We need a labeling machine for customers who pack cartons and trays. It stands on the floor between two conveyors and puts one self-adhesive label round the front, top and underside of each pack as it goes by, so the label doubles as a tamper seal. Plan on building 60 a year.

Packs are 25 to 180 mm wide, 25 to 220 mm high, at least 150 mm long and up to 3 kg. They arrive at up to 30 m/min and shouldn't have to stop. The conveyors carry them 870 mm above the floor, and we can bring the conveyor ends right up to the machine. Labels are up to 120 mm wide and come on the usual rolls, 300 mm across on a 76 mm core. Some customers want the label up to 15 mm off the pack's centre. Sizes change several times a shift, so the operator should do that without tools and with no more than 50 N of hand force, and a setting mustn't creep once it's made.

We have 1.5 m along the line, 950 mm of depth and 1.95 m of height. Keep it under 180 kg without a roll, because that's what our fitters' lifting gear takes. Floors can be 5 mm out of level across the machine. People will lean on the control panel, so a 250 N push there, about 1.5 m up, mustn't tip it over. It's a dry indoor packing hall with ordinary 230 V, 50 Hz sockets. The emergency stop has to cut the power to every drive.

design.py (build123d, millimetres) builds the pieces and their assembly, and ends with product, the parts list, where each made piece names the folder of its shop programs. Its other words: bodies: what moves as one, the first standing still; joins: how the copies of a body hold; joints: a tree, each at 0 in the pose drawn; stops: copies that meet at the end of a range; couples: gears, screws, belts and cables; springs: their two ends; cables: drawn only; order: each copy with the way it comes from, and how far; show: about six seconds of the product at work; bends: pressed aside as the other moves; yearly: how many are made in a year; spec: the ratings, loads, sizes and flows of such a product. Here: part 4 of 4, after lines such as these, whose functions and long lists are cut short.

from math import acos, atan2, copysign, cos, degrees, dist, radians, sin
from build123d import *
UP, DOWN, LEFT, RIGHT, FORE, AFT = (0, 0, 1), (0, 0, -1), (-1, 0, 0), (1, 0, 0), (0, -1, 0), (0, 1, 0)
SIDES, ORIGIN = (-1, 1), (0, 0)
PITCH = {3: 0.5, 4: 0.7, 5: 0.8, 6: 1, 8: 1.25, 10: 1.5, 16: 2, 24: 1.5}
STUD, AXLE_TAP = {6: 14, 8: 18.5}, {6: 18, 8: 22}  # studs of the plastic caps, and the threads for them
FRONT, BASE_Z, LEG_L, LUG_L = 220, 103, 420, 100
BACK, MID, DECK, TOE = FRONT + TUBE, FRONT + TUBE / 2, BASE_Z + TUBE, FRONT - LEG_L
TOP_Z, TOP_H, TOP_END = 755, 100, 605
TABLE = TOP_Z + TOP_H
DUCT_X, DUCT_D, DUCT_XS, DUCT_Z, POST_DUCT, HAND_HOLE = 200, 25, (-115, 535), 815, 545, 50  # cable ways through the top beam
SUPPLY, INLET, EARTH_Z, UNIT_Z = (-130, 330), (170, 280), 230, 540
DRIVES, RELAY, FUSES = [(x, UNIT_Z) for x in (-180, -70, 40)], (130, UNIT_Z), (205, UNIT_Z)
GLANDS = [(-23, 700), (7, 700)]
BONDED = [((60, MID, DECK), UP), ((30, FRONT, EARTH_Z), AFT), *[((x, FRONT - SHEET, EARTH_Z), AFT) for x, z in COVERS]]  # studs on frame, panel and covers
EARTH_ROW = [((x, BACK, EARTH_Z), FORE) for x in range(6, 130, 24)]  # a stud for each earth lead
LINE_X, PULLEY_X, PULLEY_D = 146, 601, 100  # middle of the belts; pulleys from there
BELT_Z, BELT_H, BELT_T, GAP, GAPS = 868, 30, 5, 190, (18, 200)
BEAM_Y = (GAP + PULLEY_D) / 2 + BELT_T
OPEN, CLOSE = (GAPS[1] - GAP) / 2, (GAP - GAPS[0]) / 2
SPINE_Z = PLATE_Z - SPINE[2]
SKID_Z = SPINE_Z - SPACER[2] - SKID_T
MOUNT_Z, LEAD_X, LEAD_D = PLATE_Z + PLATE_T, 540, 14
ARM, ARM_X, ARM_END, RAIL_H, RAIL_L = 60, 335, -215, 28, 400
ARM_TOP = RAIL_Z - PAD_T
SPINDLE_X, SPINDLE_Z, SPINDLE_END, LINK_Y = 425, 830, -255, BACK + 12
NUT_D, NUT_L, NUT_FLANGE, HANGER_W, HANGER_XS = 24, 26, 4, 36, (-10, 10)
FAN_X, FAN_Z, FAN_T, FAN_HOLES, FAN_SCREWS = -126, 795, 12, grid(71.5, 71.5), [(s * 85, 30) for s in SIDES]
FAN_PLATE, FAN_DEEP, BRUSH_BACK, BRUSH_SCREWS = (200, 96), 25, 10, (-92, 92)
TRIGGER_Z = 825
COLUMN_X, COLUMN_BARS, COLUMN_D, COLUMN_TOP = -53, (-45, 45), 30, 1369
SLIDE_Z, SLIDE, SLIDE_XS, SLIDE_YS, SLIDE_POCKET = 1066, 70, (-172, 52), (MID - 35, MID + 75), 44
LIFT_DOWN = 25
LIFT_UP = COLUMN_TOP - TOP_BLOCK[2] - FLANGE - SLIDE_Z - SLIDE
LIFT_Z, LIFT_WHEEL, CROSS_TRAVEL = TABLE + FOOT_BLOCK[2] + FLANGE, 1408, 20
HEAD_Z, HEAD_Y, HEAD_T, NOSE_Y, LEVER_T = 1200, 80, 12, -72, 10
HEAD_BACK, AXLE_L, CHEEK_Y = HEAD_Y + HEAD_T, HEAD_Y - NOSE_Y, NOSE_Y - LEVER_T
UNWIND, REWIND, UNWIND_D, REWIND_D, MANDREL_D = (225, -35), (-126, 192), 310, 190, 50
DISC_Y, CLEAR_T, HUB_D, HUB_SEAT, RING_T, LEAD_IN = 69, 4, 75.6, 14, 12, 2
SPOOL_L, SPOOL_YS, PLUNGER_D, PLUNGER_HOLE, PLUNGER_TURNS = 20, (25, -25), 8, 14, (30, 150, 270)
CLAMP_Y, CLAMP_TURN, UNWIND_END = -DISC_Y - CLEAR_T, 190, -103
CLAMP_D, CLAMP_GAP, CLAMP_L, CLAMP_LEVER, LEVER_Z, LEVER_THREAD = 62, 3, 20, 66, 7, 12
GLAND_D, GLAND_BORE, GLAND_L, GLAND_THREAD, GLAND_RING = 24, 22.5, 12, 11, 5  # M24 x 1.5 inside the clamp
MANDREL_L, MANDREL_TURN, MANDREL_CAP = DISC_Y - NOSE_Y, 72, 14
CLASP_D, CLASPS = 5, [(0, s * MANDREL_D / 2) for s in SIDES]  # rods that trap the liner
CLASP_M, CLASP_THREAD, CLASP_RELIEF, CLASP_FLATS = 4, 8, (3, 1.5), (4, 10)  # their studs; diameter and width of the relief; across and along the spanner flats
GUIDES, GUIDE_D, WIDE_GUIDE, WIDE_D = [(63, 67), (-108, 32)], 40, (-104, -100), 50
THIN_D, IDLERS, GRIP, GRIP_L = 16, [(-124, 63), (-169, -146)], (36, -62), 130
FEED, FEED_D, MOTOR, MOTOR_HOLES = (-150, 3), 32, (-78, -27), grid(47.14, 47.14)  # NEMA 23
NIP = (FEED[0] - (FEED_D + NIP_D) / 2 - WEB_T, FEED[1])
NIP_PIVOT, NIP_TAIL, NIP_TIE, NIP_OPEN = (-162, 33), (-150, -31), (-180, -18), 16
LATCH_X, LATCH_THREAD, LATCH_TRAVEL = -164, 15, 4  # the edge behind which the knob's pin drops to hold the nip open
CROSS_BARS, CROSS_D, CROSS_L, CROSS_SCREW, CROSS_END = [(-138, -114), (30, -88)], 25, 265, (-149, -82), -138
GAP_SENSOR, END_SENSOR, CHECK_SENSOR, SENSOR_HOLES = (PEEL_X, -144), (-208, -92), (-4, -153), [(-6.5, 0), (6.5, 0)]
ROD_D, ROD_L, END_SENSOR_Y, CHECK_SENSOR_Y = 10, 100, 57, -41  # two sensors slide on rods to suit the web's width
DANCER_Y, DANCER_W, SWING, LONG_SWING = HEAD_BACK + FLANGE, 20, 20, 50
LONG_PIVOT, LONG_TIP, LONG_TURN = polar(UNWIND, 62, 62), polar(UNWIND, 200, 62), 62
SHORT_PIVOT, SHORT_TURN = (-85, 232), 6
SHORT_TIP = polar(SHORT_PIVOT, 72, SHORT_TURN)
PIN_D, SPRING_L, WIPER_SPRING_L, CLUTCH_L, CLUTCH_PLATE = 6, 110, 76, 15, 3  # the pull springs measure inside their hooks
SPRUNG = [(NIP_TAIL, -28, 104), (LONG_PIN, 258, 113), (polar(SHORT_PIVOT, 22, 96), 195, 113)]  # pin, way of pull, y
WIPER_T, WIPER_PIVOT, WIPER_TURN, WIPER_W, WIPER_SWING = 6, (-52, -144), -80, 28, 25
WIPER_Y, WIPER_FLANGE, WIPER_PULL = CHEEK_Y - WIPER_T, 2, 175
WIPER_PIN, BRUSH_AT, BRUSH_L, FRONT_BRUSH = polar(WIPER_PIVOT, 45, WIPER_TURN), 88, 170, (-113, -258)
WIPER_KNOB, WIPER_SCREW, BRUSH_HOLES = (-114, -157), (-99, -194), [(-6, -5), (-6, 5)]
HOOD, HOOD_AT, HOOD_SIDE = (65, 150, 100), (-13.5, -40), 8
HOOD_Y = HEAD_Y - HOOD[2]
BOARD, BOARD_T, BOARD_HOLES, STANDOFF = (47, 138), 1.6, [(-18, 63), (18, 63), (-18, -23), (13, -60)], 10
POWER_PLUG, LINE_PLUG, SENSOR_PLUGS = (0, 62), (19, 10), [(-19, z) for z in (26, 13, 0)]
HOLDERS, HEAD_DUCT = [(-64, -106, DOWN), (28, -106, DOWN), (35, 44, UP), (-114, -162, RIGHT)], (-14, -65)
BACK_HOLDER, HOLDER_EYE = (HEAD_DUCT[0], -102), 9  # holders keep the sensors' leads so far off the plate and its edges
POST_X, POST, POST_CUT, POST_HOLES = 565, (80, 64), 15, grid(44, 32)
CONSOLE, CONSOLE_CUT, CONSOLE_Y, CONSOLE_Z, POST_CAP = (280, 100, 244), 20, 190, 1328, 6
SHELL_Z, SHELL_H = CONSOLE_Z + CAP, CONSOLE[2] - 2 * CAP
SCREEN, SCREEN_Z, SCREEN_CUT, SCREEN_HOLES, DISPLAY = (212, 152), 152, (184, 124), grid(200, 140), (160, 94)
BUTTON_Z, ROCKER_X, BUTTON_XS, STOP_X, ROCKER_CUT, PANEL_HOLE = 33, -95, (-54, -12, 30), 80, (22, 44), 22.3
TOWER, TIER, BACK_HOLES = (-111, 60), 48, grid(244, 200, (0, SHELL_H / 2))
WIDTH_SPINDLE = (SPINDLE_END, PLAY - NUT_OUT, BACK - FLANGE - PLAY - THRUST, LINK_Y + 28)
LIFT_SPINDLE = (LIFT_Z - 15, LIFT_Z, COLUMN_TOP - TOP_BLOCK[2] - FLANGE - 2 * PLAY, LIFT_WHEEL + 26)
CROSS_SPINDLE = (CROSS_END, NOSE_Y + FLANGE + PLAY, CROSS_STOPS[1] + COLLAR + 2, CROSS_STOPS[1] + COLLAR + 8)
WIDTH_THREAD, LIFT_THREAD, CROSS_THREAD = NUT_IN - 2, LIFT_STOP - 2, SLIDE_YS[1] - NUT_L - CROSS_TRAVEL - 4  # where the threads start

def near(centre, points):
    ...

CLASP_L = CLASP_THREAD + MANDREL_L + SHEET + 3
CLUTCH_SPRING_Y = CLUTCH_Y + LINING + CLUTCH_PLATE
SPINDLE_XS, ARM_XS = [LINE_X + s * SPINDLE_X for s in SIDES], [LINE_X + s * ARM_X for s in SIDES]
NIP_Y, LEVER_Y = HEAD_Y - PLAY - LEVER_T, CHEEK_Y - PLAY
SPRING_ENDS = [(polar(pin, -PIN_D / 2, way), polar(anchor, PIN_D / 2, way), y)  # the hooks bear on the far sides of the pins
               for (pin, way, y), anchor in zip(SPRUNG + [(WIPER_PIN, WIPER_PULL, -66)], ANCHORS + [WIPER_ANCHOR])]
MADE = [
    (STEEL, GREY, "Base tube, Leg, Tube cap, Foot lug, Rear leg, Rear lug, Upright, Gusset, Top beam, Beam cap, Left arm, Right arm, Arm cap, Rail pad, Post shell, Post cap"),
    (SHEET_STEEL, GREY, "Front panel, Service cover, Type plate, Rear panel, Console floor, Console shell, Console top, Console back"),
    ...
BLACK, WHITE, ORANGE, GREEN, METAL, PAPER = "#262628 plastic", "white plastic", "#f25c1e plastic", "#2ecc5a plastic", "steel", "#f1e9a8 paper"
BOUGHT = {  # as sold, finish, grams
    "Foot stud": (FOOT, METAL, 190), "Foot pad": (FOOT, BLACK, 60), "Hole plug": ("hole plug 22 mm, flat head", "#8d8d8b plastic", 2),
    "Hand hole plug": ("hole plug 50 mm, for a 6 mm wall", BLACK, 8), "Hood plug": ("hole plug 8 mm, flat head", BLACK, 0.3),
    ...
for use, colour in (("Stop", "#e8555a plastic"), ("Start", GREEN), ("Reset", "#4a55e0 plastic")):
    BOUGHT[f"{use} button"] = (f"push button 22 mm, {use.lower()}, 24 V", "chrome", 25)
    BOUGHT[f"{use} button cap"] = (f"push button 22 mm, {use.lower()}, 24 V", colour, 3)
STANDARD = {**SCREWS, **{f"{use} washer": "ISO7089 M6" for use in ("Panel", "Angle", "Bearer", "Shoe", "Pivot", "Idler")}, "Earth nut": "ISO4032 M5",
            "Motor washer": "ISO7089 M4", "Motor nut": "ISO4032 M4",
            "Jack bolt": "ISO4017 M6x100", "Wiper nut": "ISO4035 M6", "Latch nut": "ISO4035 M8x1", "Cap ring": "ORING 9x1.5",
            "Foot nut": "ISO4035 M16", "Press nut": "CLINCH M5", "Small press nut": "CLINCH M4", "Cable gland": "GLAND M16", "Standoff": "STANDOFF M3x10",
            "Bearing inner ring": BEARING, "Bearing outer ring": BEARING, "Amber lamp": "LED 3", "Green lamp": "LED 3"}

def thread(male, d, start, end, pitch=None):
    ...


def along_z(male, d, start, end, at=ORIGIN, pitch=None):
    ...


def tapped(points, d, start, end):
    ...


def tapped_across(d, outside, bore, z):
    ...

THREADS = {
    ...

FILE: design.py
    "Gap sensor": tapped(SENSOR_HOLES, 4, 0, 10), "Web sensor": [thread(False, 4, (0, 17, 12), (0, ROD_D / 2, 12))],
    "Label sensor": [thread(False, 4, (0, 11, 7), (0, ROD_D / 2, 7))], "Nip latch": [along_z(True, 8, -1, -LATCH_THREAD, pitch=1)], "Wiper pivot": [along_z(True, 6, 0, -11)],
    **{name: tapped([ORIGIN], 5, 0, 13) for name in ("Front brush", "Web brush")},
    "Wiper brush": tapped(near((BRUSH_AT, 0), BRUSH_HOLES), 4, 0, -9), "Touch panel": tapped(SCREEN_HOLES, 4, 0, 5),
    **{name: [along_z(True, 5, 0, -9.5)] for name in ("Pivot pin", "Dancer pin", "Spring pin")}, "Dancer pivot": [along_z(True, 10, 0, -16)],
    "Thumb screw": [along_z(True, 4, 0, -16)], "Sensor knob": tapped([ORIGIN], 4, -6, 0),
    "Wing knob": [along_z(True, 6, 0, -15)], "Cable holder": [along_z(True, 5, 0, -8)], "Weld stud": [along_z(True, 5, 1, 12)],

    "Width spindle": [along_z(True, 16, WIDTH_SPINDLE[1], -WIDTH_THREAD), along_z(True, 16, WIDTH_THREAD, WIDTH_SPINDLE[2])],
    "Lift spindle": [along_z(True, 16, LIFT_THREAD, LIFT_SPINDLE[2])], "Cross spindle": [along_z(True, 16, CROSS_THREAD, CROSS_SPINDLE[2])],
    "Spindle nut": tapped([ORIGIN], 16, NUT_FLANGE, -NUT_L), "Left-hand nut": tapped([ORIGIN], 16, NUT_FLANGE, -NUT_L),
    **{name: [along_z(True, 8, -2.5, -STUD[8])] for name in ("Guide cap", "Wide cap", "Grip cap")},
    "Thin cap": [along_z(True, 6, -2, -STUD[6])], "Clasp rod": [along_z(True, CLASP_M, 0, CLASP_THREAD - CLASP_RELIEF[1])], "Clamp lever": [along_z(True, 6, 0, LEVER_THREAD + 1)],
    "Guide axle": tapped([ORIGIN], 8, AXLE_L, AXLE_L - AXLE_TAP[8]), "Grip post": tapped([ORIGIN], 8, GRIP_L, GRIP_L - AXLE_TAP[8]),
    "Thin axle": tapped([ORIGIN], 6, AXLE_L, AXLE_L - AXLE_TAP[6]), "Dancer axle": tapped([ORIGIN], 6, DANCER_Y - NOSE_Y, DANCER_Y - NOSE_Y - AXLE_TAP[6]),
    "Unwind shaft": tapped([ORIGIN], 6, 0, AXLE_TAP[6]), "Mandrel cap": tapped(CLASPS, CLASP_M, 0, CLASP_THREAD + 1.5),
    "Nip lever": [along_z(False, 8, 0, LEVER_T, NIP_TAIL, 1)], "Core ring": [along_z(True, GLAND_D, CLEAR_T, CLEAR_T + GLAND_L)],
    "Clamp nut": tapped([ORIGIN], GLAND_D, 0, GLAND_THREAD) + tapped_across(6, CLAMP_D, CLAMP_D - 2 * LEVER_THREAD - 3, LEVER_Z)}

PIECES = {name: {"folder": name.lower().replace(" ", "_").replace("-", "_"), "material": material, "finish": finish}
          for material, finish, names in MADE for name in names.split(", ")}
PIECES |= {name: {"bought": sold, "finish": finish, "grams": grams} for name, (sold, finish, grams) in BOUGHT.items()}
PIECES |= {name: {"bought": sold, "finish": "zinc steel"} for name, sold in STANDARD.items()}
for name, threads in THREADS.items():
    PIECES[name]["threads"] = threads
for name in ("Label roll", "Label web", "Liner", "Liner coil"):
    PIECES[name] |= {"prop": True, "material": "paper", "flexible": name in ("Label web", "Liner")}
for name in ("Grommet", "Lead grommet", "Plate grommet", "Head grommet", "Web collar", "Nip tyre", "Clamp ring"):
    PIECES[name]["material"] = "rubber"
PIECES["Circlip"] |= {"material": "spring steel", "flexible": True}
for name in ("Lower bristles", "Front bristles", "Wiper bristles", "Web bristles"):
    PIECES[name]["material"] = "nylon bristle"
for name, finish in (("Nip screw with thread lock", "blackened steel"), ("Tie screw with thread lock", "blackened steel"), ("Spacer screw", "blackened steel"), ("Cap ring", "black rubber")):
    PIECES[name]["finish"] = finish
PIECES["Amber lamp"]["finish"], PIECES["Green lamp"]["finish"], PIECES["Cable gland"]["finish"] = "#ffb040 plastic", GREEN, BLACK


# Order of assembly

def copies(text):
    """'Leg-1..2, Top beam' stands for Leg-1, Leg-2 and Top beam-1; @ marks a group."""
    names = []
    for item in text.split(", "):
        piece, _, numbers = item.rpartition("-") if item[-1].isdigit() else (item, "", "1")
        first, _, last = numbers.partition("..")
        names += [item] if item[0] == "@" else [f"{piece}-{k}" for k in range(int(first), int(last or first) + 1)]
    return names


def lot(name, count, k):
    """The copies on the front (0) or rear (1) beam."""
    return f"{name}-{k * count + 1}..{(k + 1) * count}"


def put(way, travel, *items):
    return [{"put": copies(item), "from": way, "travel": travel} for item in items]


def laid(how, *items):
    return [{"put": copies(item), "in_place": how} for item in items]


def group(name, first, steps, way, travel):
    """Built aside on its first piece, then put in."""
    return [{"group": name, "steps": [{"put": copies(first)}, *steps]}, *put(way, travel, "@" + name)]


def members(steps):
    return [name for step in steps for name in (members(step["steps"]) if "steps" in step else step["put"]) if name[0] != "@"]


def toward(angle):
    return cos(radians(angle)), 0, sin(radians(angle))


def earthed(k, way=AFT):
    return put(way, 15, f"Weld stud-{k}", f"Toothed washer-{k}", f"Earth nut-{k}")


def rail_screws(shift, names):
    """The carriages are run outward or inward to uncover the holes."""
    return [step | {"aside": {f"Rail carriage-{k}": (0, shift if k < 3 else -shift, 0) for k in (1, 2, 3, 4)}} for step in put(UP, 30, names)]


STAND_STEPS = [
    {"put": ["Base tube-1"]}, *put(FORE, 30, "Leg-1..2", "Tube cap-1..2"), *put(LEFT, 30, "Foot lug-1..2"), *put(RIGHT, 30, "Foot lug-3..4"), *put(AFT, 30, "Rear leg-1..2", "Rear lug-1..2"),
    *put(UP, 30, "Upright-1..2", "Gusset-1..2", "Top beam", "Post shell-1", "Post shell-2", "Post cap"), *put(LEFT, 30, "Beam cap-1"), *put(RIGHT, 30, "Beam cap-2"),
    *put(FORE, 30, "Left arm, Right arm", "Arm cap-1..2"), *put(UP, 15, "Rail pad-1..2"), *earthed(1, UP),
    *[step for k in range(1, 7) for step in group(f"foot {k}", f"Foot stud-{k}, Foot pad-{k}", put(UP, 45, f"Foot nut-{k}"), DOWN, 40)],
    *put(FORE, 15, "Grommet-1..2"), *put(DOWN, 110, "Grommet-3..4"), *put(DOWN, 20, "Hand hole plug"),
    *group("front", "Front panel", earthed(2) + put(AFT, 10, "Press nut-1..8"), FORE, 30), *put(FORE, 30, "Panel washer-1..5", "Panel screw with thread lock-1..5"),
    *group("left cover", "Service cover-1", earthed(3), FORE, 30), *group("right cover", "Service cover-2", earthed(4), FORE, 30),
    *put(FORE, 30, "Cover screw with thread lock-1..8", "Type plate", "Hole plug-1..2"),
    *group("electrics", "Rear panel", earthed("5..10", FORE) + put(AFT, 10, "Small press nut-1..10")
           + put(FORE, 30, "Power supply", "Stepper drive-1..3", "Safety relay", "Fuse block", "Unit screw with thread lock-1..10")
           + put(AFT, 40, "Supply screw with thread lock-1..4", "Mains inlet", "Cable gland-1..2") + put(FORE, 20, "Gland nut-1..2"), AFT, 90),
    *put(LEFT, 20, "Side screw with thread lock-1..2"), *put(RIGHT, 20, "Side screw with thread lock-3..4"),
    *put(UP, 30, "Rail-1, Rail carriage-1, Rail carriage-3", "Rail-2, Rail carriage-2, Rail carriage-4"),
    *rail_screws(30, "Rail screw-1..2, Rail screw-5..10, Rail screw-13..14"), *rail_screws(-15, "Rail screw-3..4, Rail screw-11..12"),
    *group("fan", "Fan plate", [step for k in (1, 2) for step in put(LEFT, 20, f"Fan spacer-{k}") + put(RIGHT, 25, f"Spacer screw-{k}")]
           + put(RIGHT, 40, "Cable holder-6", "Fan, Fan rotor", "Fan screw-1..4") + put(UP, 30, "Lower brush, Lower bristles", "Thumb screw-1..2"), RIGHT, 30),
    *put(RIGHT, 60, "Fan plate screw-1..2"), *put(LEFT, 25, "Pack sensor", "Trigger screw-1..2")]


def spindle_steps(k):
    side = (LEFT, RIGHT)[k - 1]
    nuts = [*put(AFT, 310, f"Set collar-{k}"), *put(RIGHT, 20, f"Collar set screw-{k}"),
            *group(f"front hanger {k}", f"Hanger-{k}", put(FORE, 30, f"Left-hand nut-{k}"), FORE, 130),
            *group(f"rear hanger {k}", f"Hanger-{k + 2}", put(AFT, 30, f"Spindle nut-{k}"), AFT, 210), *put(AFT, 50, f"Thrust washer-{k}")]
    return [*group(f"bearer {k}", f"Bearer-{k}", put(FORE, 15, f"Bearer bush-{k}"), AFT, 20), *put(AFT, 20, lot("Bearer washer", 2, k - 1), lot("Bearer screw", 2, k - 1)),
            *group(f"spindle {k}", f"Width spindle-{k}", nuts, FORE, 130),
            *group(f"angle {k}", f"Bearing angle-{k}", put(AFT, 15, f"Angle bush-{k}"), FORE, 130),
            *put(side, 20, lot("Angle washer", 2, k - 1), lot("Angle screw", 2, k - 1))]


WIDTH_STEPS = [*spindle_steps(1), *spindle_steps(2), *put(AFT, 35, "Link pulley-1..2"), *put(UP, 12, "Pulley set screw-1..2"), *laid("wound", "Link belt"),
               *put(FORE, 80, "Width counter", "Width handwheel, Width handwheel cap", "Width knob"), *put(AFT, 20, "Counter screw-1"),
               *put(UP, 15, "Wheel set screw-1, Wheel set screw-4")]


def beam_steps(k):
    def wheel(j, way):
        return group(f"wheel {j}", f"Idler-{j}", put(way, 12, f"Bearing inner ring-{j}, Bearing outer ring-{j}"), way, 15)

    def idler_screw(j, way):
        return put(way, 20, f"Idler washer-{j}", f"Idler screw with thread lock-{j}")

    one = k + 1
    idler = wheel(2 * k + 1, DOWN) + wheel(2 * k + 2, UP) + put(RIGHT, 105, f"Jack bolt-{one}")
    drive = (put(UP, 110, f"Plate grommet-{one}", f"Motor mount-{one}", f"Gearhead-{one}, Belt motor-{one}, Gear shaft-{one}", lot("Mount screw", 4, k))
             + put(RIGHT, 10, f"Drive key-{one}") + put(DOWN, 35, f"Drive pulley-{one}") + put(FORE, 50, f"Drive set screw-{one}"))
    spine = (put((AFT, FORE)[k], 15, f"Backing strip-{one}", lot("Strip screw", 4, k))
             + put(DOWN, 35, lot("Skid spacer", 2, k), lot("Skid plate", 2, k), lot("Skid screw", 4, k), f"Lead grommet-{one}"))
    return [*group(f"spine {one}", f"Spine-{one}", spine, UP, 40), *put(UP, 30, lot("Carriage screw", 8, k), lot("Hanger screw", 4, k)),
            *group(f"idler {one}", f"Idler axle-{one}", idler, UP, 40), *idler_screw(2 * k + 1, DOWN),
            *group(f"drive {one}", f"Top plate-{one}", drive, UP, 40), *laid("wound", f"Grip belt-{one}"),
            *put(UP, 35, lot("Plate screw", 4, k), f"Clamp block-{one}", lot("Clamp screw", 2, k)), *idler_screw(2 * k + 2, UP)]


SLIDE_STEPS = [*[step for k in (1, 2) for step in group(f"sleeve {k}", f"Lift sleeve-{k}", put(DOWN, 35, f"Lift bush-{2 * k - 1}") + put(UP, 35, f"Lift bush-{2 * k}"), DOWN, 75)],
               *put(DOWN, 75, "Spindle nut-3"), *put(FORE, 35, "Cross bush-1..2"), *put(AFT, 35, "Spindle nut-4", "Cross bush-3..4")]
COLUMN_STEPS = [
    *put(UP, 50, "Foot block", "Foot screw-1..4", "Column bush-1", "Column bar-1..2", "Lift spindle"), *put(FORE, 25, "Bar set screw-1..4"),
    *put(UP, 380, "Set collar-3"), *put(RIGHT, 10, "Collar set screw-3"), *group("slide", "Head slide", SLIDE_STEPS, UP, 460),
    *group("top block", "Top block", put(DOWN, 15, "Column bush-2"), UP, 100), *put(FORE, 15, "Bar set screw-5..8"),
    *put(UP, 35, "Handwheel-1, Handwheel cap-1"), *put(RIGHT, 12, "Wheel set screw-2")]

SPRINGS = copies("Nip spring, Dancer spring, Pull spring, Wiper spring")
DISC_STEPS = put(FORE, 25, "Clear disc", "Ring screw-1..3", "Clamp ring")
CLAMP_STEPS = group("clamp nut", "Clamp nut", put(toward(CLAMP_TURN), 30, "Clamp lever"), FORE, 25)
CLASP_STEPS = put(AFT, 20, "Cap ring", "Clasp rod-1..2")
NIP_STEPS = [*put(FORE, 20, "Thin axle-8", "Guide axle-4"), *put(AFT, 30, "Nip screw with thread lock-1", "Tie screw with thread lock-1")]
LATCH_STEPS = group("latch", "Nip latch, Nip knob", put(AFT, 25, "Latch nut"), FORE, 25)
WIPER_STEPS = [*put(AFT, 20, "Wiper bush", "Wiper brush, Wiper bristles"), *put(FORE, 20, "Wiper brush screw-1..2")]
LONG_STEPS = [*put(FORE, 25, "Dancer bush-1", "Dancer axle-1"), *put(AFT, 40, "Dancer screw-1", "Dancer shim-1", "Dancer pin-1")]
SHORT_STEPS = [*put(FORE, 25, "Dancer bush-2", "Dancer axle-2"), *put(AFT, 30, "Dancer screw-2", "Dancer shim-2", "Dancer pin-2")]
HOOD_STEPS = [*put(FORE, 15, "Standoff-1..4"), *group("board", "Controller board", put(FORE, 15, "Key-1..2", "Amber lamp, Green lamp-1..2"), AFT, 100),
              *put(AFT, 10, "Board screw-1..4"), *put(LEFT, 12, "Hood side-2"), *put(RIGHT, 12, "Hood side-1"), *put(DOWN, 12, "Hood screw with thread lock-1..4"), *put(UP, 12, "Hood screw with thread lock-5..8", "Hood plug")]


def plungers(k):
    return [step for j, angle in enumerate(PLUNGER_TURNS, 1) for step in put(toward(angle), 15, f"Ball plunger-{3 * k + j}")]


HEAD_STEPS = [
    *put(AFT, 25, "Reel housing-1..2", "Reel bush-4..5", "Cross bar-1..2", "Head grommet"),
    *put(FORE, 30, "Housing screw-1..6", "Reel bush-1..3", "Head bush-1", "Bar screw-1..2"), *put(DOWN, 12, "Cable holder-1..2"), *put(UP, 12, "Cable holder-3"),
    *put(RIGHT, 12, "Cable holder-4"), *put(AFT, 12, "Cable holder-5"),
    *group("feed motor", "Feed motor, Motor shaft", put(AFT, 25, "Motor pulley") + put(RIGHT, 12, "Pulley set screw-3"), FORE, 40),
    *put(AFT, 30, "Motor washer-1..4", "Motor screw-1..4"), *put(FORE, 80, "Motor nut-1..4"),
    *group("hood", "Control hood", HOOD_STEPS, FORE, 20), *group("nip", "Nip link", NIP_STEPS, FORE, 40),

    *put(FORE, 20, "Pivot washer-1", "Pivot pin-1", "Gap sensor", "Sensor rod-1", "Guide axle-1..3", "Grip post", "Thin axle-1..7", "Peel plate"),
    *put(AFT, 30, "Hood side screw-1..4", "Sensor screw-1..2", "Guide screw-1..4", "Post screw-1..8", "Peel screw-1..2"), *put(FORE, 85, "Web sensor"), *put(UP, 15, "Sensor set screw-1", "Sensor knob-1"),
    *put(FORE, 160, "Feed roller", "Guide roller-1..2, Wide roller", "Web collar-1", "Web collar-2", "Thin roller-1..2"),
    *group("nip roller", "Thin roller-3", put(FORE, 160, "Nip tyre"), FORE, 160),

    *put(FORE, 20, "Guide cap-1..2, Wide cap, Grip cap, Thin cap-3", "Motor cover", "Motor cover screw with thread lock-1..3"),
    *group("roller plate", "Roller plate", put(AFT, 15, "Head bush-2"), FORE, 20), *put(FORE, 25, "Front screw-1..2", "Nip lever", "Pivot washer-2", "Pivot pin-2", "Nip screw with thread lock-2", "Tie screw with thread lock-2"),
    *LATCH_STEPS,
    *put(AFT, 50, "Feed pulley", "Cord pulley"), *put(RIGHT, 12, "Pulley set screw-4", "Collar set screw-9"), *laid("wound", "Feed belt"),
    *group("cross spindle", "Cross spindle", put(FORE, 220, "Set collar-4") + put(RIGHT, 10, "Collar set screw-4"), FORE, 470),
    *group("cheek", "Peel cheek", put(AFT, 20, "Head bush-3", "Web brush, Web bristles") + put(FORE, 20, "Cross counter", "Web brush screw") + put(AFT, 20, "Counter screw-2"), FORE, 170),
    *put(FORE, 30, "Front screw-3", "Peel screw-3..4"), *put(AFT, 200, "Set collar-5"), *put(RIGHT, 10, "Collar set screw-5"),
    *group("wipers", "Wiper plate", put(AFT, 20, "Front brush, Front bristles", "Sensor rod-2") + put(FORE, 25, "Wiper screw-2", "Front screw-4")
           + put(AFT, 80, "Label sensor") + put(UP, 15, "Sensor set screw-2", "Sensor knob-2") + group("wiper", "Wiper arm", WIPER_STEPS, FORE, 170)
           + put(FORE, 25, "Wiper pivot", "Pivot pin-3") + put(AFT, 15, "Wiper nut", "Spring pin-2"), FORE, 170),
    *put(toward(WIPER_PULL), 10, "Wiper spring"), {"put": ["Dancer pin-6"], "path": [(0, 30, 0), (20, 0, 0), (0, 0, -140)]},
    *put(FORE, 35, "Wiper screw-1", "Wing knob", "Handwheel-2, Handwheel cap-2"), *put(RIGHT, 12, "Wheel set screw-3"),
    *group("long dancer", "Long dancer", LONG_STEPS, AFT, 200), *group("short dancer", "Short dancer", SHORT_STEPS, AFT, 200),
    *put(AFT, 40, "Dancer pivot-1..2", "Dancer pin-3..5", "Spring pin-1", "Brake shoe", "Shoe washer", "Shoe screw"), *put(FORE, 170, "Dancer roller-1..2", "Thin cap-1..2"),
    *group("unwind", "Core hub", plungers(0) + put(AFT, 20, "Rear disc", "Disc screw with thread lock-1..3") + put(FORE, 190, "Unwind shaft") + put(RIGHT, 35, "Hub set screw-1")
           + put(AFT, 60, "Circlip") + put(FORE, 20, "Thin cap-4"), FORE, 210), *put(AFT, 20, "Brake drum"), *put(RIGHT, 45, "Hub set screw-3"),
    *[step for name, (pin, way, y) in zip(SPRINGS, SPRUNG) for step in put(toward(way), 10, name)], *put(AFT, 15, "Spring pin-3..5"),
    *[step for k in (1, 2) for step in group(f"spool {k}", f"Core spool-{k}", plungers(k), FORE, 140)], *put(RIGHT, 35, "Hub set screw-4..5"),
    *group("rewind", "Mandrel", put(AFT, 50, "Rewind disc", "Disc screw with thread lock-4..6", "Rewind shaft") + put(toward(MANDREL_TURN), 20, "Hub set screw-2"), FORE, 250),
    *put(AFT, 65, "Set collar-7", "Clutch lining-1"), *group("clutch", "Clutch pulley", put(AFT, 15, "Clutch bush"), AFT, 65),
    *put(AFT, 65, "Clutch lining-2", "Pressure plate", "Clutch spring", "Set collar-8"), *put(RIGHT, 10, "Collar set screw-7..8"),
    *laid("wound", "Round belt"), *put(AFT, 90, "Belt guard", "Guard screw with thread lock-1..3"), *put(FORE, 180, "Label roll", "Liner coil"),
    *laid("threaded", "Label web", "Liner"), *group("clasp", "Mandrel cap", CLASP_STEPS, FORE, 160),
    *group("front disc", "Core ring", DISC_STEPS + CLAMP_STEPS, FORE, 60)]
HEAD_ORDER = [*group("head", "Head plate", HEAD_STEPS, FORE, 170), *put(AFT, 25, "Set collar-6"), *put(RIGHT, 10, "Collar set screw-6")]

CONSOLE_STEPS = [
    *group("console", "Console floor", put(UP, 20, "Console shell", "Console top"), UP, 20),
    *[{"put": copies(lot("Small press nut", 2, 5 + k)), "path": [(0, -10, 0), (-40 * s, 0, 0), (0, 30, 0)]} for k, s in enumerate(SIDES)],
    *put(UP, 15, "Console screw with thread lock-1..4"),
    *put(FORE, 45, "Touch panel, Display", "Power switch, Rocker", *[f"{use} button, {use} button cap" for use in ("Stop", "Start", "Reset")], "Emergency stop, Emergency stop head"),
    *put(AFT, 35, "Screen screw-1..4", "Panel nut-1..4"), *put(UP, 20, "Signal tower, Green lens, White lens-1..2"),
    {"put": ["Panel nut-5"], "path": [(0, 0, -20), (40, 0, 0), (0, 80, 0)]}, *put(AFT, 15, "Console back", "Back screw with thread lock-1..4")]


# What moves

TURN = 360 / PITCH[16]  # degrees of a spindle for 1 mm


def in_head(p, y=0):
    return p[0], y, HEAD_Z + p[1]


def joint(name, kind, on, at, axis, span=None, **more):
    return {"name": name, "type": kind, "on": on, "moves": name, "at": at, "axis": axis, **({"range": span} if span else {}), **more}


ROLLERS = [("Guide roller-1", "head", GUIDES[0]), ("Guide roller-2", "head", GUIDES[1]), ("Wide roller-1", "head", WIDE_GUIDE), ("Thin roller-1", "head", IDLERS[0]),
           ("Thin roller-2", "head", IDLERS[1]), ("Thin roller-3", "nip", NIP), ("Dancer roller-1", "long dancer", LONG_TIP), ("Dancer roller-2", "short dancer", SHORT_TIP)]
BEAMS, NUTS = list(enumerate(("front", "rear"))), ("Left-hand nut", "Spindle nut")
IDLER_WHEELS = [(2 * k + j, f"{side} {level} idler", k, side) for k, side in BEAMS for j, level in ((1, "lower"), (2, "upper"))]
BODIES = {
    "width": copies("Width spindle-1, Thrust washer-1, Set collar-1, Collar set screw-1, Link pulley-1, Pulley set screw-1, Width handwheel, Width handwheel cap, Wheel set screw-1"),
    "right spindle": copies("Width spindle-2, Thrust washer-2, Set collar-2, Collar set screw-2, Link pulley-2, Pulley set screw-2, Width knob, Wheel set screw-4"),
    **{f"{side} drive": copies(f"Gear shaft-{k + 1}, Drive key-{k + 1}, Drive pulley-{k + 1}, Drive set screw-{k + 1}") for k, side in BEAMS},
    **{name: copies(f"Idler-{j}, Bearing outer ring-{j}") for j, name, k, side in IDLER_WHEELS},
    "fan": ["Fan rotor-1"], "lift wheel": copies("Lift spindle, Set collar-3, Collar set screw-3, Handwheel-1, Handwheel cap-1, Wheel set screw-2"),
    "lift": ["Head slide-1", *members(SLIDE_STEPS)],
    "cross wheel": copies("Cross spindle, Set collar-4..6, Collar set screw-4..6, Handwheel-2, Handwheel cap-2, Wheel set screw-3"),
    "feed motor": copies("Motor shaft, Motor pulley, Pulley set screw-3"), "feed": copies("Feed roller, Feed pulley, Pulley set screw-4, Cord pulley, Collar set screw-9"),
    "unwind": copies("Unwind shaft, Circlip, Core hub, Core spool-1..2, Ball plunger-1..9, Rear disc, Disc screw with thread lock-1..3, Hub set screw-1, "
                     "Hub set screw-3..5, Brake drum, Thin cap-4, Label roll"),
    "front disc": ["Core ring-1", *members(DISC_STEPS)], "clamp": members(CLAMP_STEPS),
    "rewind": copies("Rewind shaft, Mandrel, Rewind disc, Disc screw with thread lock-4..6, Hub set screw-2, Set collar-7..8, Collar set screw-7..8, "
                     "Clutch lining-1..2, Pressure plate, Clutch spring, Liner coil"),
    "clutch": copies("Clutch pulley, Clutch bush"), "clasp": ["Mandrel cap-1", *members(CLASP_STEPS)], "latch": ["Nip knob-1"],
    "long dancer": copies("Long dancer, Thin cap-1, Brake shoe, Shoe washer, Shoe screw") + members(LONG_STEPS), "short dancer": copies("Short dancer, Thin cap-2") + members(SHORT_STEPS),
    "nip": copies("Nip link, Nip lever, Nip screw with thread lock-2, Tie screw with thread lock-2, Nip latch, Latch nut, Spring pin-1, Pivot washer-1..2") + members(NIP_STEPS),
    "wiper": copies("Wiper arm, Spring pin-2") + members(WIPER_STEPS),
    **{name.lower(): [name] for name, body, p in ROLLERS}}
BODIES["wide roller-1"] += copies("Web collar-1..2")
BODIES["thin roller-3"] += copies("Nip tyre")
TAKEN = [name for names in BODIES.values() for name in names]
BODIES["head"] = [name for name in members(HEAD_ORDER) if name not in TAKEN]
for k, side in BEAMS:
    BODIES[f"{side} beam"] = [name for name in members(beam_steps(k)) if name not in TAKEN] + copies(
        f"{lot('Rail carriage', 2, k)}, {lot('Hanger', 2, k)}, {NUTS[k]}-1..2")


def joined(how, *pairs):
    return [[a, b, how] for first, second in pairs for a in copies(first) for b in copies(second)]


def paired(how, first, second):
    return [[a, b, how] for a, b in zip(copies(first), copies(second))]


JOINS = [
    *joined("weld", ("Leg-1..2, Rear leg-1..2, Upright-1..2, Foot lug-2, Foot lug-4", "Base tube"), ("Upright-1..2, Beam cap-1..2, Left arm, Right arm, Post shell-1..2", "Top beam"),
            ("Post shell-1..2", "Post cap"), ("Post shell-1", "Post shell-2"), ("Console floor, Console top", "Console shell")),
    *paired("weld", "Tube cap-1..2, Foot lug-1, Foot lug-3, Gusset-1..2, Gusset-1..2, Arm cap-1..2", "Leg-1..2, Leg-1..2, Leg-1..2, Upright-1..2, Left arm, Right arm"),
    *paired("weld", "Rear lug-1..2, Rail pad-1..2", "Rear leg-1..2, Left arm, Right arm"), *joined("weld", ("Weld stud-5..10", "Rear panel")),
    *paired("weld", "Weld stud-1..4", "Base tube, Front panel, Service cover-1..2"), *paired("glue", "Type plate, Sensor knob-1..2", "Front panel, Sensor set screw-1..2"),
    *paired("glue", "Display, Lower bristles, Front bristles, Wiper bristles, Web bristles", "Touch panel, Lower brush, Front brush, Wiper brush, Web brush"),  # each pair is sold as one
    *joined("snap", ("Hole plug-1..2", "Front panel"), ("Mains inlet", "Rear panel"), ("Power switch", "Console shell"),
            ("Hand hole plug", "Top beam"), ("Hood plug", "Control hood")),
    *joined("solder", ("Key-1..2, Amber lamp, Green lamp-1..2", "Controller board")),
    *joined("press", ("Spindle nut-3..4, Lift sleeve-1..2, Cross bush-1..4", "Head slide"), ("Lift bush-1..2", "Lift sleeve-1"), ("Lift bush-3..4", "Lift sleeve-2"),
            ("Ball plunger-1..3", "Core hub"), ("Ball plunger-4..6", "Core spool-1"), ("Ball plunger-7..9", "Core spool-2"), ("Reel bush-3, Head bush-1", "Head plate"),
            ("Standoff-1..4", "Control hood"), ("Press nut-1..8", "Front panel"), ("Small press nut-1..10", "Rear panel"),
            ("Small press nut-11..14", "Console shell"), ("Web collar-1..2", "Wide roller")),
    *paired("press", "Left-hand nut-1..2, Spindle nut-1..2, Angle bush-1..2, Bearer bush-1..2, Column bush-1..2, Head bush-2..3, Dancer bush-1..2",
            "Hanger-1..4, Bearing angle-1..2, Bearer-1..2, Foot block, Top block, Roller plate, Peel cheek, Long dancer, Short dancer"),
    *paired("press", "Reel bush-1..2, Reel bush-4..5", "Reel housing-1..2, Reel housing-1..2"),
    *paired("press", "Clutch bush, Wiper bush, Nip tyre, Bearing outer ring-1..4", "Clutch pulley, Wiper arm, Thin roller-3, Idler-1..4"),
    *joined("press", ("Bearing inner ring-1..2", "Idler axle-1"), ("Bearing inner ring-3..4", "Idler axle-2"))]

JOINTS = [
    joint("width", "hinge", "frame", (SPINDLE_XS[0], 0, SPINDLE_Z), AFT, (-OPEN * TURN, CLOSE * TURN), after={"lift wheel": 30 * TURN}),
    joint("right spindle", "hinge", "frame", (SPINDLE_XS[1], 0, SPINDLE_Z), AFT),
    joint("front beam", "slide", "frame", (LINE_X, -BEAM_Y, SPINE_Z), AFT, (-OPEN, CLOSE)), joint("rear beam", "slide", "frame", (LINE_X, BEAM_Y, SPINE_Z), AFT, (-CLOSE, OPEN)),
    *[joint(f"{side} drive", "hinge", f"{side} beam", (LINE_X + PULLEY_X, SIDES[k] * BEAM_Y, BELT_Z), (0, 0, SIDES[k])) for k, side in BEAMS],
    *[joint(name, "hinge", f"{side} beam", (LINE_X - PULLEY_X, SIDES[k] * BEAM_Y, BELT_Z), (0, 0, SIDES[k])) for j, name, k, side in IDLER_WHEELS],
    joint("fan", "hinge", "frame", (FAN_X, 0, FAN_Z), RIGHT),
    joint("lift wheel", "hinge", "frame", (COLUMN_X, MID, LIFT_Z), DOWN, (-LIFT_DOWN * TURN, LIFT_UP * TURN)),
    joint("lift", "slide", "frame", (COLUMN_X, MID, SLIDE_Z), UP, (-LIFT_DOWN, LIFT_UP)),
    joint("head", "slide", "lift", in_head(CROSS_BARS[0], MID), AFT, (-CROSS_TRAVEL, CROSS_TRAVEL)),
    joint("cross wheel", "hinge", "head", in_head(CROSS_SCREW), AFT, (-CROSS_TRAVEL * TURN, CROSS_TRAVEL * TURN)),
    *[joint(name, "hinge", "head", in_head(p, HEAD_Y), AFT) for name, p in (("feed motor", MOTOR), ("feed", FEED), ("unwind", UNWIND), ("clutch", REWIND))],
    joint("rewind", "hinge", "head", in_head(REWIND, HEAD_Y), AFT, holds_by=copies("Clutch lining-1, Clutch pulley")),
    joint("clasp", "slide", "rewind", in_head(REWIND, NOSE_Y), FORE, (0, CLASP_L), comes_out=True, holds_by=copies("Cap ring, Mandrel")),
    joint("front disc", "slide", "unwind", in_head(UNWIND, CLAMP_Y), FORE, (0, 60), comes_out=True, holds_by=copies("Clamp ring, Unwind shaft"), after={"clamp": 180}),
    joint("clamp", "screw", "front disc", in_head(UNWIND, CLAMP_Y), FORE, (0, 360 * (GLAND_L - CLAMP_GAP + 1) / PITCH[GLAND_D]), pitch=PITCH[GLAND_D], comes_out=True),
    joint("long dancer", "hinge", "head", in_head(LONG_PIVOT, DANCER_Y), FORE, (0, LONG_SWING)),
    joint("short dancer", "hinge", "head", in_head(SHORT_PIVOT, DANCER_Y), AFT, (0, SWING)),
    joint("nip", "hinge", "head", in_head(NIP_PIVOT), AFT, (0, NIP_OPEN), after={"latch": LATCH_TRAVEL}, holds_by=copies("Nip knob, Roller plate")),
    joint("latch", "slide", "nip", in_head(NIP_TAIL, LEVER_Y), FORE, (0, LATCH_TRAVEL)), joint("wiper", "hinge", "head", in_head(WIPER_PIVOT, WIPER_Y), FORE, (0, WIPER_SWING)),
    *[joint(name.lower(), "hinge", body, in_head(p), AFT) for name, body, p in ROLLERS]]

STOP_PAIRS = [
    ("front beam", -OPEN, "Left-hand nut-1, Angle bush-1"), ("rear beam", -CLOSE, "Spindle nut-1, Set collar-1"),
    ("lift", -LIFT_DOWN, "Spindle nut-3, Set collar-3"), ("lift", LIFT_UP, "Spindle nut-3, Column bush-2"),
    ("head", CROSS_TRAVEL, "Set collar-5, Head slide"), ("head", -CROSS_TRAVEL, "Set collar-6, Spindle nut-4"),
    ("long dancer", 0, "Brake shoe, Brake drum"), ("long dancer", LONG_SWING, "Long dancer, Dancer pin-3"),
    ("short dancer", 0, "Short dancer, Dancer pin-4"), ("short dancer", SWING, "Short dancer, Dancer pin-5"),
    ("nip", NIP_OPEN, "Spring pin-1, Head plate"), ("wiper", 0, "Wiper arm, Pivot pin-3"), ("wiper", WIPER_SWING, "Spring pin-2, Wiper plate")]


# Wiring

def cable(d, finish, *stops):
    """Through points of the frame, or of the body last named among them; a point may be paired with the way in which the cable passes it."""
    body, route = "frame", []
    for stop in stops:
        if isinstance(stop, str):
            body = stop
        else:
            p, way = stop if len(stop) == 2 else (stop, None)
            route.append((body, Vector(p), way))
    ways = [Vector(way or route[min(k + 1, len(route) - 1)][1] - route[max(k - 1, 0)][1]).normalized() for k, (body, p, way) in enumerate(route)]
    return {"d": d, "finish": finish, "through": [[stop[0], tuple(stop[1]), tuple(way)] for stop, way in zip(route, ways)]}


def leads(start, *stops, colours=("red", "blue")):
    """Two wires side by side."""
    return [cable(2.5, f"{colour} plastic", *[p if isinstance(p, str) else (p[0] + s * 1.5, p[1] + s * 1.5, p[2] + s * 1.5) for p in (start, *stops)])
            for s, colour in zip(SIDES, colours)]


WIRE_Y, SUPPLY_END, UNIT_LOW, UNIT_TOP = BACK - 15, SUPPLY[0] + 107.5, UNIT_Z - 50, UNIT_Z + 50
SHEATH, EARTH_LEAD = "black rubber", "green-yellow plastic"
FUSED, IN_CONSOLE = (FUSES[0], WIRE_Y, UNIT_TOP), (POST_X, MID, SHELL_Z + 10)
LOOP_R, DUCT_RUN = 40, DUCT_Z - 10  # bends of the screened cables and the conduit; their height inside the top beam
TO_BEAM = [(DUCT_X, MID, TOP_Z - 50), ((DUCT_X, MID, DUCT_RUN - LOOP_R), UP)]
TO_RIGHT = [*TO_BEAM, ((DUCT_X + LOOP_R, MID, DUCT_RUN), RIGHT)]
TO_CONSOLE = [*TO_RIGHT, ((POST_DUCT - LOOP_R, MID, DUCT_RUN), RIGHT), ((POST_DUCT, MID, DUCT_RUN + LOOP_R), UP),
              ((POST_DUCT, MID, TABLE + 40), UP), (POST_X, MID, CONSOLE_Z - 40), IN_CONSOLE]
TO_FAN = [*TO_BEAM, ((DUCT_X - LOOP_R, MID, DUCT_RUN), LEFT), ((DUCT_XS[0] + 30, MID, DUCT_Z), LEFT), ((DUCT_XS[0], FRONT + 10, DUCT_Z), FORE), ((DUCT_XS[0], FRONT - 10, DUCT_Z), FORE)]
PLUG_Y, LEAD_Y, FAN_LEAD_X = HOOD_Y + STANDOFF + BOARD_T + 6, HEAD_BACK + HOLDER_EYE, FAN_X + FAN_T + HOLDER_EYE
IN_HOOD = in_head(HEAD_DUCT, HEAD_Y - 12)


def at_stud(p, way, sense):
    """An earth lead leaves its stud (1), or comes to it (-1)."""
    return tuple(Vector(p) + Vector(way) * 6), tuple(Vector(way) * sense)


def to_board(plug):
    [at] = near(HOOD_AT, [plug])
    return [in_head(at, PLUG_Y + 30), in_head(at, PLUG_Y)]


def through_holder(x, z, way, sense):
    """Straight through the eye of a holder on the head plate's edge, to the rear (1) or to the front (-1)."""
    eye = x + way[0] * HOLDER_EYE, z + way[2] * HOLDER_EYE
    return [(in_head(eye, y), (0, sense, 0)) for y in (HEAD_Y, HEAD_BACK)[::sense]]


def from_sensor(plug):
    """Up through the holder behind the head plate, and through the grommet to the board."""
    x, z = HEAD_DUCT
    return [(in_head((x, BACK_HOLDER[1] - 8), LEAD_Y), UP), (in_head((x, z - 14), LEAD_Y), UP), (in_head((x, z - 2), LEAD_Y - 12), FORE),
            (in_head((x, z - 2), HEAD_Y - 12), FORE), *to_board(plug)]


def to_head(x, z):
    """Straight out of a gland, through a loop that the lift takes up, and up behind the right column bar."""
    y, top = BACK + 28, SLIDE_Z + SLIDE + 15
    return [((x, BACK - 10, z), AFT), ((x, y, z), AFT), ((x, y + LOOP_R, z - LOOP_R), DOWN), ((x, y + LOOP_R, z - 110), DOWN),
            ((x, y + 2 * LOOP_R, z - 110 - LOOP_R), AFT), ((x, y + 3 * LOOP_R, z - 110), UP), (-8, BACK + 70, TABLE), "lift",
            ((0, SLIDE_YS[1] + LOOP_R - 10, top - LOOP_R), UP), ((12, SLIDE_YS[1] - 10, top), (1, -5, 0)), (22, MID, top), "head"]


def to_belt_motor(k, side):
    x, y = LINE_X + LEAD_X, SIDES[k] * BEAM_Y
    over = [f"{side} beam", ((DUCT_XS[1], y + 70, SKID_Z - 10), FORE), ((SPINDLE_XS[1], y + 30, SKID_Z - 10), RIGHT), ((x - 20, y, SKID_Z - 17), RIGHT)]
    loop = [((DUCT_XS[1], y, SPINDLE_Z - 28), FORE), ((SPINDLE_XS[1], y - CLOSE / 2, SPINDLE_Z - 28), (4, 0, 1)), f"{side} beam", ((x, y, SKID_Z - 8), UP)]  # slack for the rear beam's travel
    return [(DRIVES[k][0], WIRE_Y, UNIT_TOP), ((DRIVES[k][0] + LOOP_R, MID, UNIT_TOP + LOOP_R), RIGHT), ((DUCT_X - 60, MID, UNIT_TOP + 50), RIGHT), *TO_RIGHT,
            ((DUCT_XS[1] - 30, MID, DUCT_Z), RIGHT), ((DUCT_XS[1], FRONT + 10, DUCT_Z), FORE), ((DUCT_XS[1], FRONT - 2, DUCT_Z), FORE), *(over, loop)[k],
            ((x, y, SKID_Z + 3), UP), ((x, y, MOUNT_Z), UP), (x + 12, y, MOUNT_Z + 40), (x + 21, y, MOUNT_Z + 83)]

CABLES = [
    *leads((INLET[0], BACK - 28, INLET[1]), (INLET[0] - 30, MID - 10, INLET[1]), (SUPPLY_END + 30, WIRE_Y, 295), (SUPPLY_END, WIRE_Y, 295), colours=("brown", "blue")),
    cable(2.5, EARTH_LEAD, (INLET[0], BACK - 28, INLET[1] - 15), (INLET[0] - 15, MID, EARTH_Z + 15), at_stud(*EARTH_ROW[5], -1)),

    cable(2.5, EARTH_LEAD, (SUPPLY_END, WIRE_Y, 280), (-4, MID + 5, 255), at_stud(*EARTH_ROW[0], -1)),
    *[cable(2.5, EARTH_LEAD, at_stud(*stud, 1), at_stud(*far, -1)) for stud, far in zip(EARTH_ROW[1:], BONDED)],
    *leads((SUPPLY_END, WIRE_Y, 350), (FUSES[0] - 40, WIRE_Y, 370), (FUSES[0], WIRE_Y, UNIT_LOW)),
    *leads((FUSES[0] - 20, WIRE_Y, UNIT_LOW), (RELAY[0] + 25, WIRE_Y, UNIT_LOW - 25), (RELAY[0], WIRE_Y, UNIT_LOW)),
    *[wire for x, z in DRIVES for wire in leads((RELAY[0], MID, UNIT_LOW), (RELAY[0] - 30, MID, UNIT_LOW - 40), (x + 30, WIRE_Y, UNIT_LOW - 40), (x, WIRE_Y, UNIT_LOW))],
    *[cable(6, SHEATH, *to_belt_motor(k, side)) for k, side in BEAMS],
    cable(6, SHEATH, (DRIVES[2][0], WIRE_Y, UNIT_TOP), ((GLANDS[1][0], BACK - 10 - LOOP_R, GLANDS[1][1] - LOOP_R), UP), *to_head(*GLANDS[1]), in_head((0, -60), HEAD_BACK + 90),
          *through_holder(*HOLDERS[0], -1), (in_head((-66, -80), 40), UP), in_head((-68, MOTOR[1] - 28.2), 40)),
    *[cable(4, SHEATH, FUSED, (FUSES[0] - 40, WIRE_Y, UNIT_TOP + 25), (x + 55, WIRE_Y, UNIT_TOP + 25), (x + 20, WIRE_Y, UNIT_TOP)) for x, z in DRIVES],  # step pulses
    cable(7, SHEATH, FUSED, (FUSES[0] - 60, MID, UNIT_TOP + 60), ((GLANDS[0][0] + LOOP_R, BACK - 10 - LOOP_R, GLANDS[0][1]), LEFT), *to_head(*GLANDS[0]),
          (in_head(HEAD_DUCT, HEAD_BACK + 12), FORE), IN_HOOD),  # 24 V and signals
    *leads("head", IN_HOOD, *to_board(POWER_PLUG)), cable(4, SHEATH, "head", IN_HOOD, *to_board(LINE_PLUG)),
    cable(4, SHEATH, FUSED, *TO_FAN, ((FAN_LEAD_X, FAN_PLATE[0] / 2 + 10, FAN_Z), FORE), (FAN_LEAD_X, 39.8, FAN_Z)),  # through its holder, clear of the plate's edge
    cable(4, SHEATH, FUSED, *TO_FAN, (DUCT_XS[0] - 25, 165, ARM_TOP - ARM - 12), (ARM_XS[0], 130, ARM_TOP - ARM - 14),
          (ARM_XS[0] - 42, 60, ARM_TOP - ARM - 10), (ARM_XS[0] - 37, 0, TRIGGER_Z - 16)),
    cable(5, SHEATH, (RELAY[0], MID, UNIT_TOP), (RELAY[0] + 35, MID, UNIT_TOP + 25), FUSED),  # emergency stop and reset
    cable(10, SHEATH, FUSED, *TO_CONSOLE),  # in a conduit
    *[cable(4, SHEATH, IN_CONSOLE, ((POST_X + x, CONSOLE_Y + y, SHELL_Z + z), FORE))
      for x, y, z in [(ROCKER_X, 25, BUTTON_Z), (0, 36, SCREEN_Z)] + [(x, 34, BUTTON_Z) for x in (*BUTTON_XS, STOP_X)]],
    cable(4, SHEATH, IN_CONSOLE, (POST_X + TOWER[0], MID, SHELL_Z + 150), (POST_X + TOWER[0], CONSOLE_Y + TOWER[1], CONSOLE_Z + CONSOLE[2] - 14)),
    cable(3, SHEATH, "head", in_head((GAP_SENSOR[0] + 12, GAP_SENSOR[1] - 3), 56), *through_holder(*HOLDERS[3], 1), (in_head((-85, -158), LEAD_Y + 10), RIGHT), *from_sensor(SENSOR_PLUGS[0])),
    cable(3, SHEATH, "head", in_head((END_SENSOR[0] - 8, END_SENSOR[1] + 12), END_SENSOR_Y), (in_head((-208, -60), HEAD_Y + 6), AFT), (in_head((-198, -80), LEAD_Y + 6), (1, 0, -3)),
          (in_head((-138, -138), LEAD_Y + 3), RIGHT), *from_sensor(SENSOR_PLUGS[1])),
    cable(3, SHEATH, "head", in_head((CHECK_SENSOR[0], CHECK_SENSOR[1] - 14), CHECK_SENSOR_Y), in_head((-8, -164), 30), *from_sensor(SENSOR_PLUGS[2]))]

product = {
    "name": "Wrap labeler with side-grip belts",
    "yearly": 60,
    "pieces": PIECES,
    "bodies": {"frame": ["Base tube-1"], **BODIES},
    "joins": JOINS,
    "joints": JOINTS,
    "stops": [{"joint": name, "at": at, "between": copies(pair)} for name, at, pair in STOP_PAIRS],
    "couples": [
        {"follows": "right spindle", "drive": "width", "between": ["Link pulley-2", "Link pulley-1"], "belt": "Link belt-1"},
        *[{"follows": f"{side} beam", "drive": drive, "ratio": -SIDES[k] / TURN, "between": [f"{NUTS[k]}-{j}", f"Width spindle-{j}"], "left": k == 0}
          for j, drive in ((1, "width"), (2, "right spindle")) for k, side in BEAMS],
        {"follows": "lift", "drive": "lift wheel", "ratio": 1 / TURN, "between": ["Spindle nut-3", "Lift spindle-1"]},
        {"follows": "head", "drive": "cross wheel", "ratio": 1 / TURN, "between": ["Spindle nut-4", "Cross spindle-1"]},
        *[{"follows": name, "drive": f"{side} drive", "between": [f"Idler-{j}", f"Drive pulley-{k + 1}"], "belt": f"Grip belt-{k + 1}"} for j, name, k, side in IDLER_WHEELS],
        {"follows": "feed", "drive": "feed motor", "between": ["Feed pulley-1", "Motor pulley-1"], "belt": "Feed belt-1"},
        {"follows": "clutch", "drive": "feed", "between": ["Clutch pulley-1", "Cord pulley-1"], "belt": "Round belt-1"}],
    "springs": [{"copy": name, "from": [body, in_head(a, y)], "to": ["head", in_head(b, y)]}
                for name, body, (a, b, y) in zip(SPRINGS, ("nip", "long dancer", "short dancer", "wiper"), SPRING_ENDS)]
    + [{"copy": "Clutch spring-1", "from": ["rewind", in_head(REWIND, CLUTCH_SPRING_Y)], "to": ["rewind", in_head(REWIND, CLUTCH_SPRING_Y + CLUTCH_L)]}],
    "cables": CABLES,
    "bends": [["Lower bristles-1", f"{piece}-{k}"] for piece in ("Grip belt", "Backing strip") for k in (1, 2)],
    # Stand and covers are drilled and coated after welding, before anything is screwed to them; the order lists only the placing
    "order": STAND_STEPS + WIDTH_STEPS + COLUMN_STEPS + HEAD_ORDER + beam_steps(0) + beam_steps(1) + CONSOLE_STEPS,
    "show": [
        {"move": {"width": 25 * TURN, "lift wheel": 30 * TURN}, "seconds": 1.5}, {"light": True, "seconds": 0.5},
        {"move": {"front drive": 360, "rear drive": 360, "fan": 1440, "feed motor": 400, "unwind": 49, "rewind": 173, "long dancer": 4}, "seconds": 1.5, "steady": True},
        {"move": {"front drive": 600, "rear drive": 600, "fan": 2400, "wiper": WIPER_SWING, "long dancer": 0}, "seconds": 1, "steady": True},
        {"move": {"front drive": 960, "rear drive": 960, "fan": 3840, "feed motor": 800, "unwind": 98, "rewind": 346, "wiper": 0}, "seconds": 1.5, "steady": True}],
    "spec": {"size": [1312, 834, 1745], "grams": 160000, "volts": 230, "watts": 350,
             "work": [{"drive": "width", "by": "hand", "out": "front beam", "travel": OPEN + CLOSE, "newtons": 100},
                      {"drive": "lift wheel", "by": "hand", "out": "lift", "travel": 230, "newtons": 420}]},
}
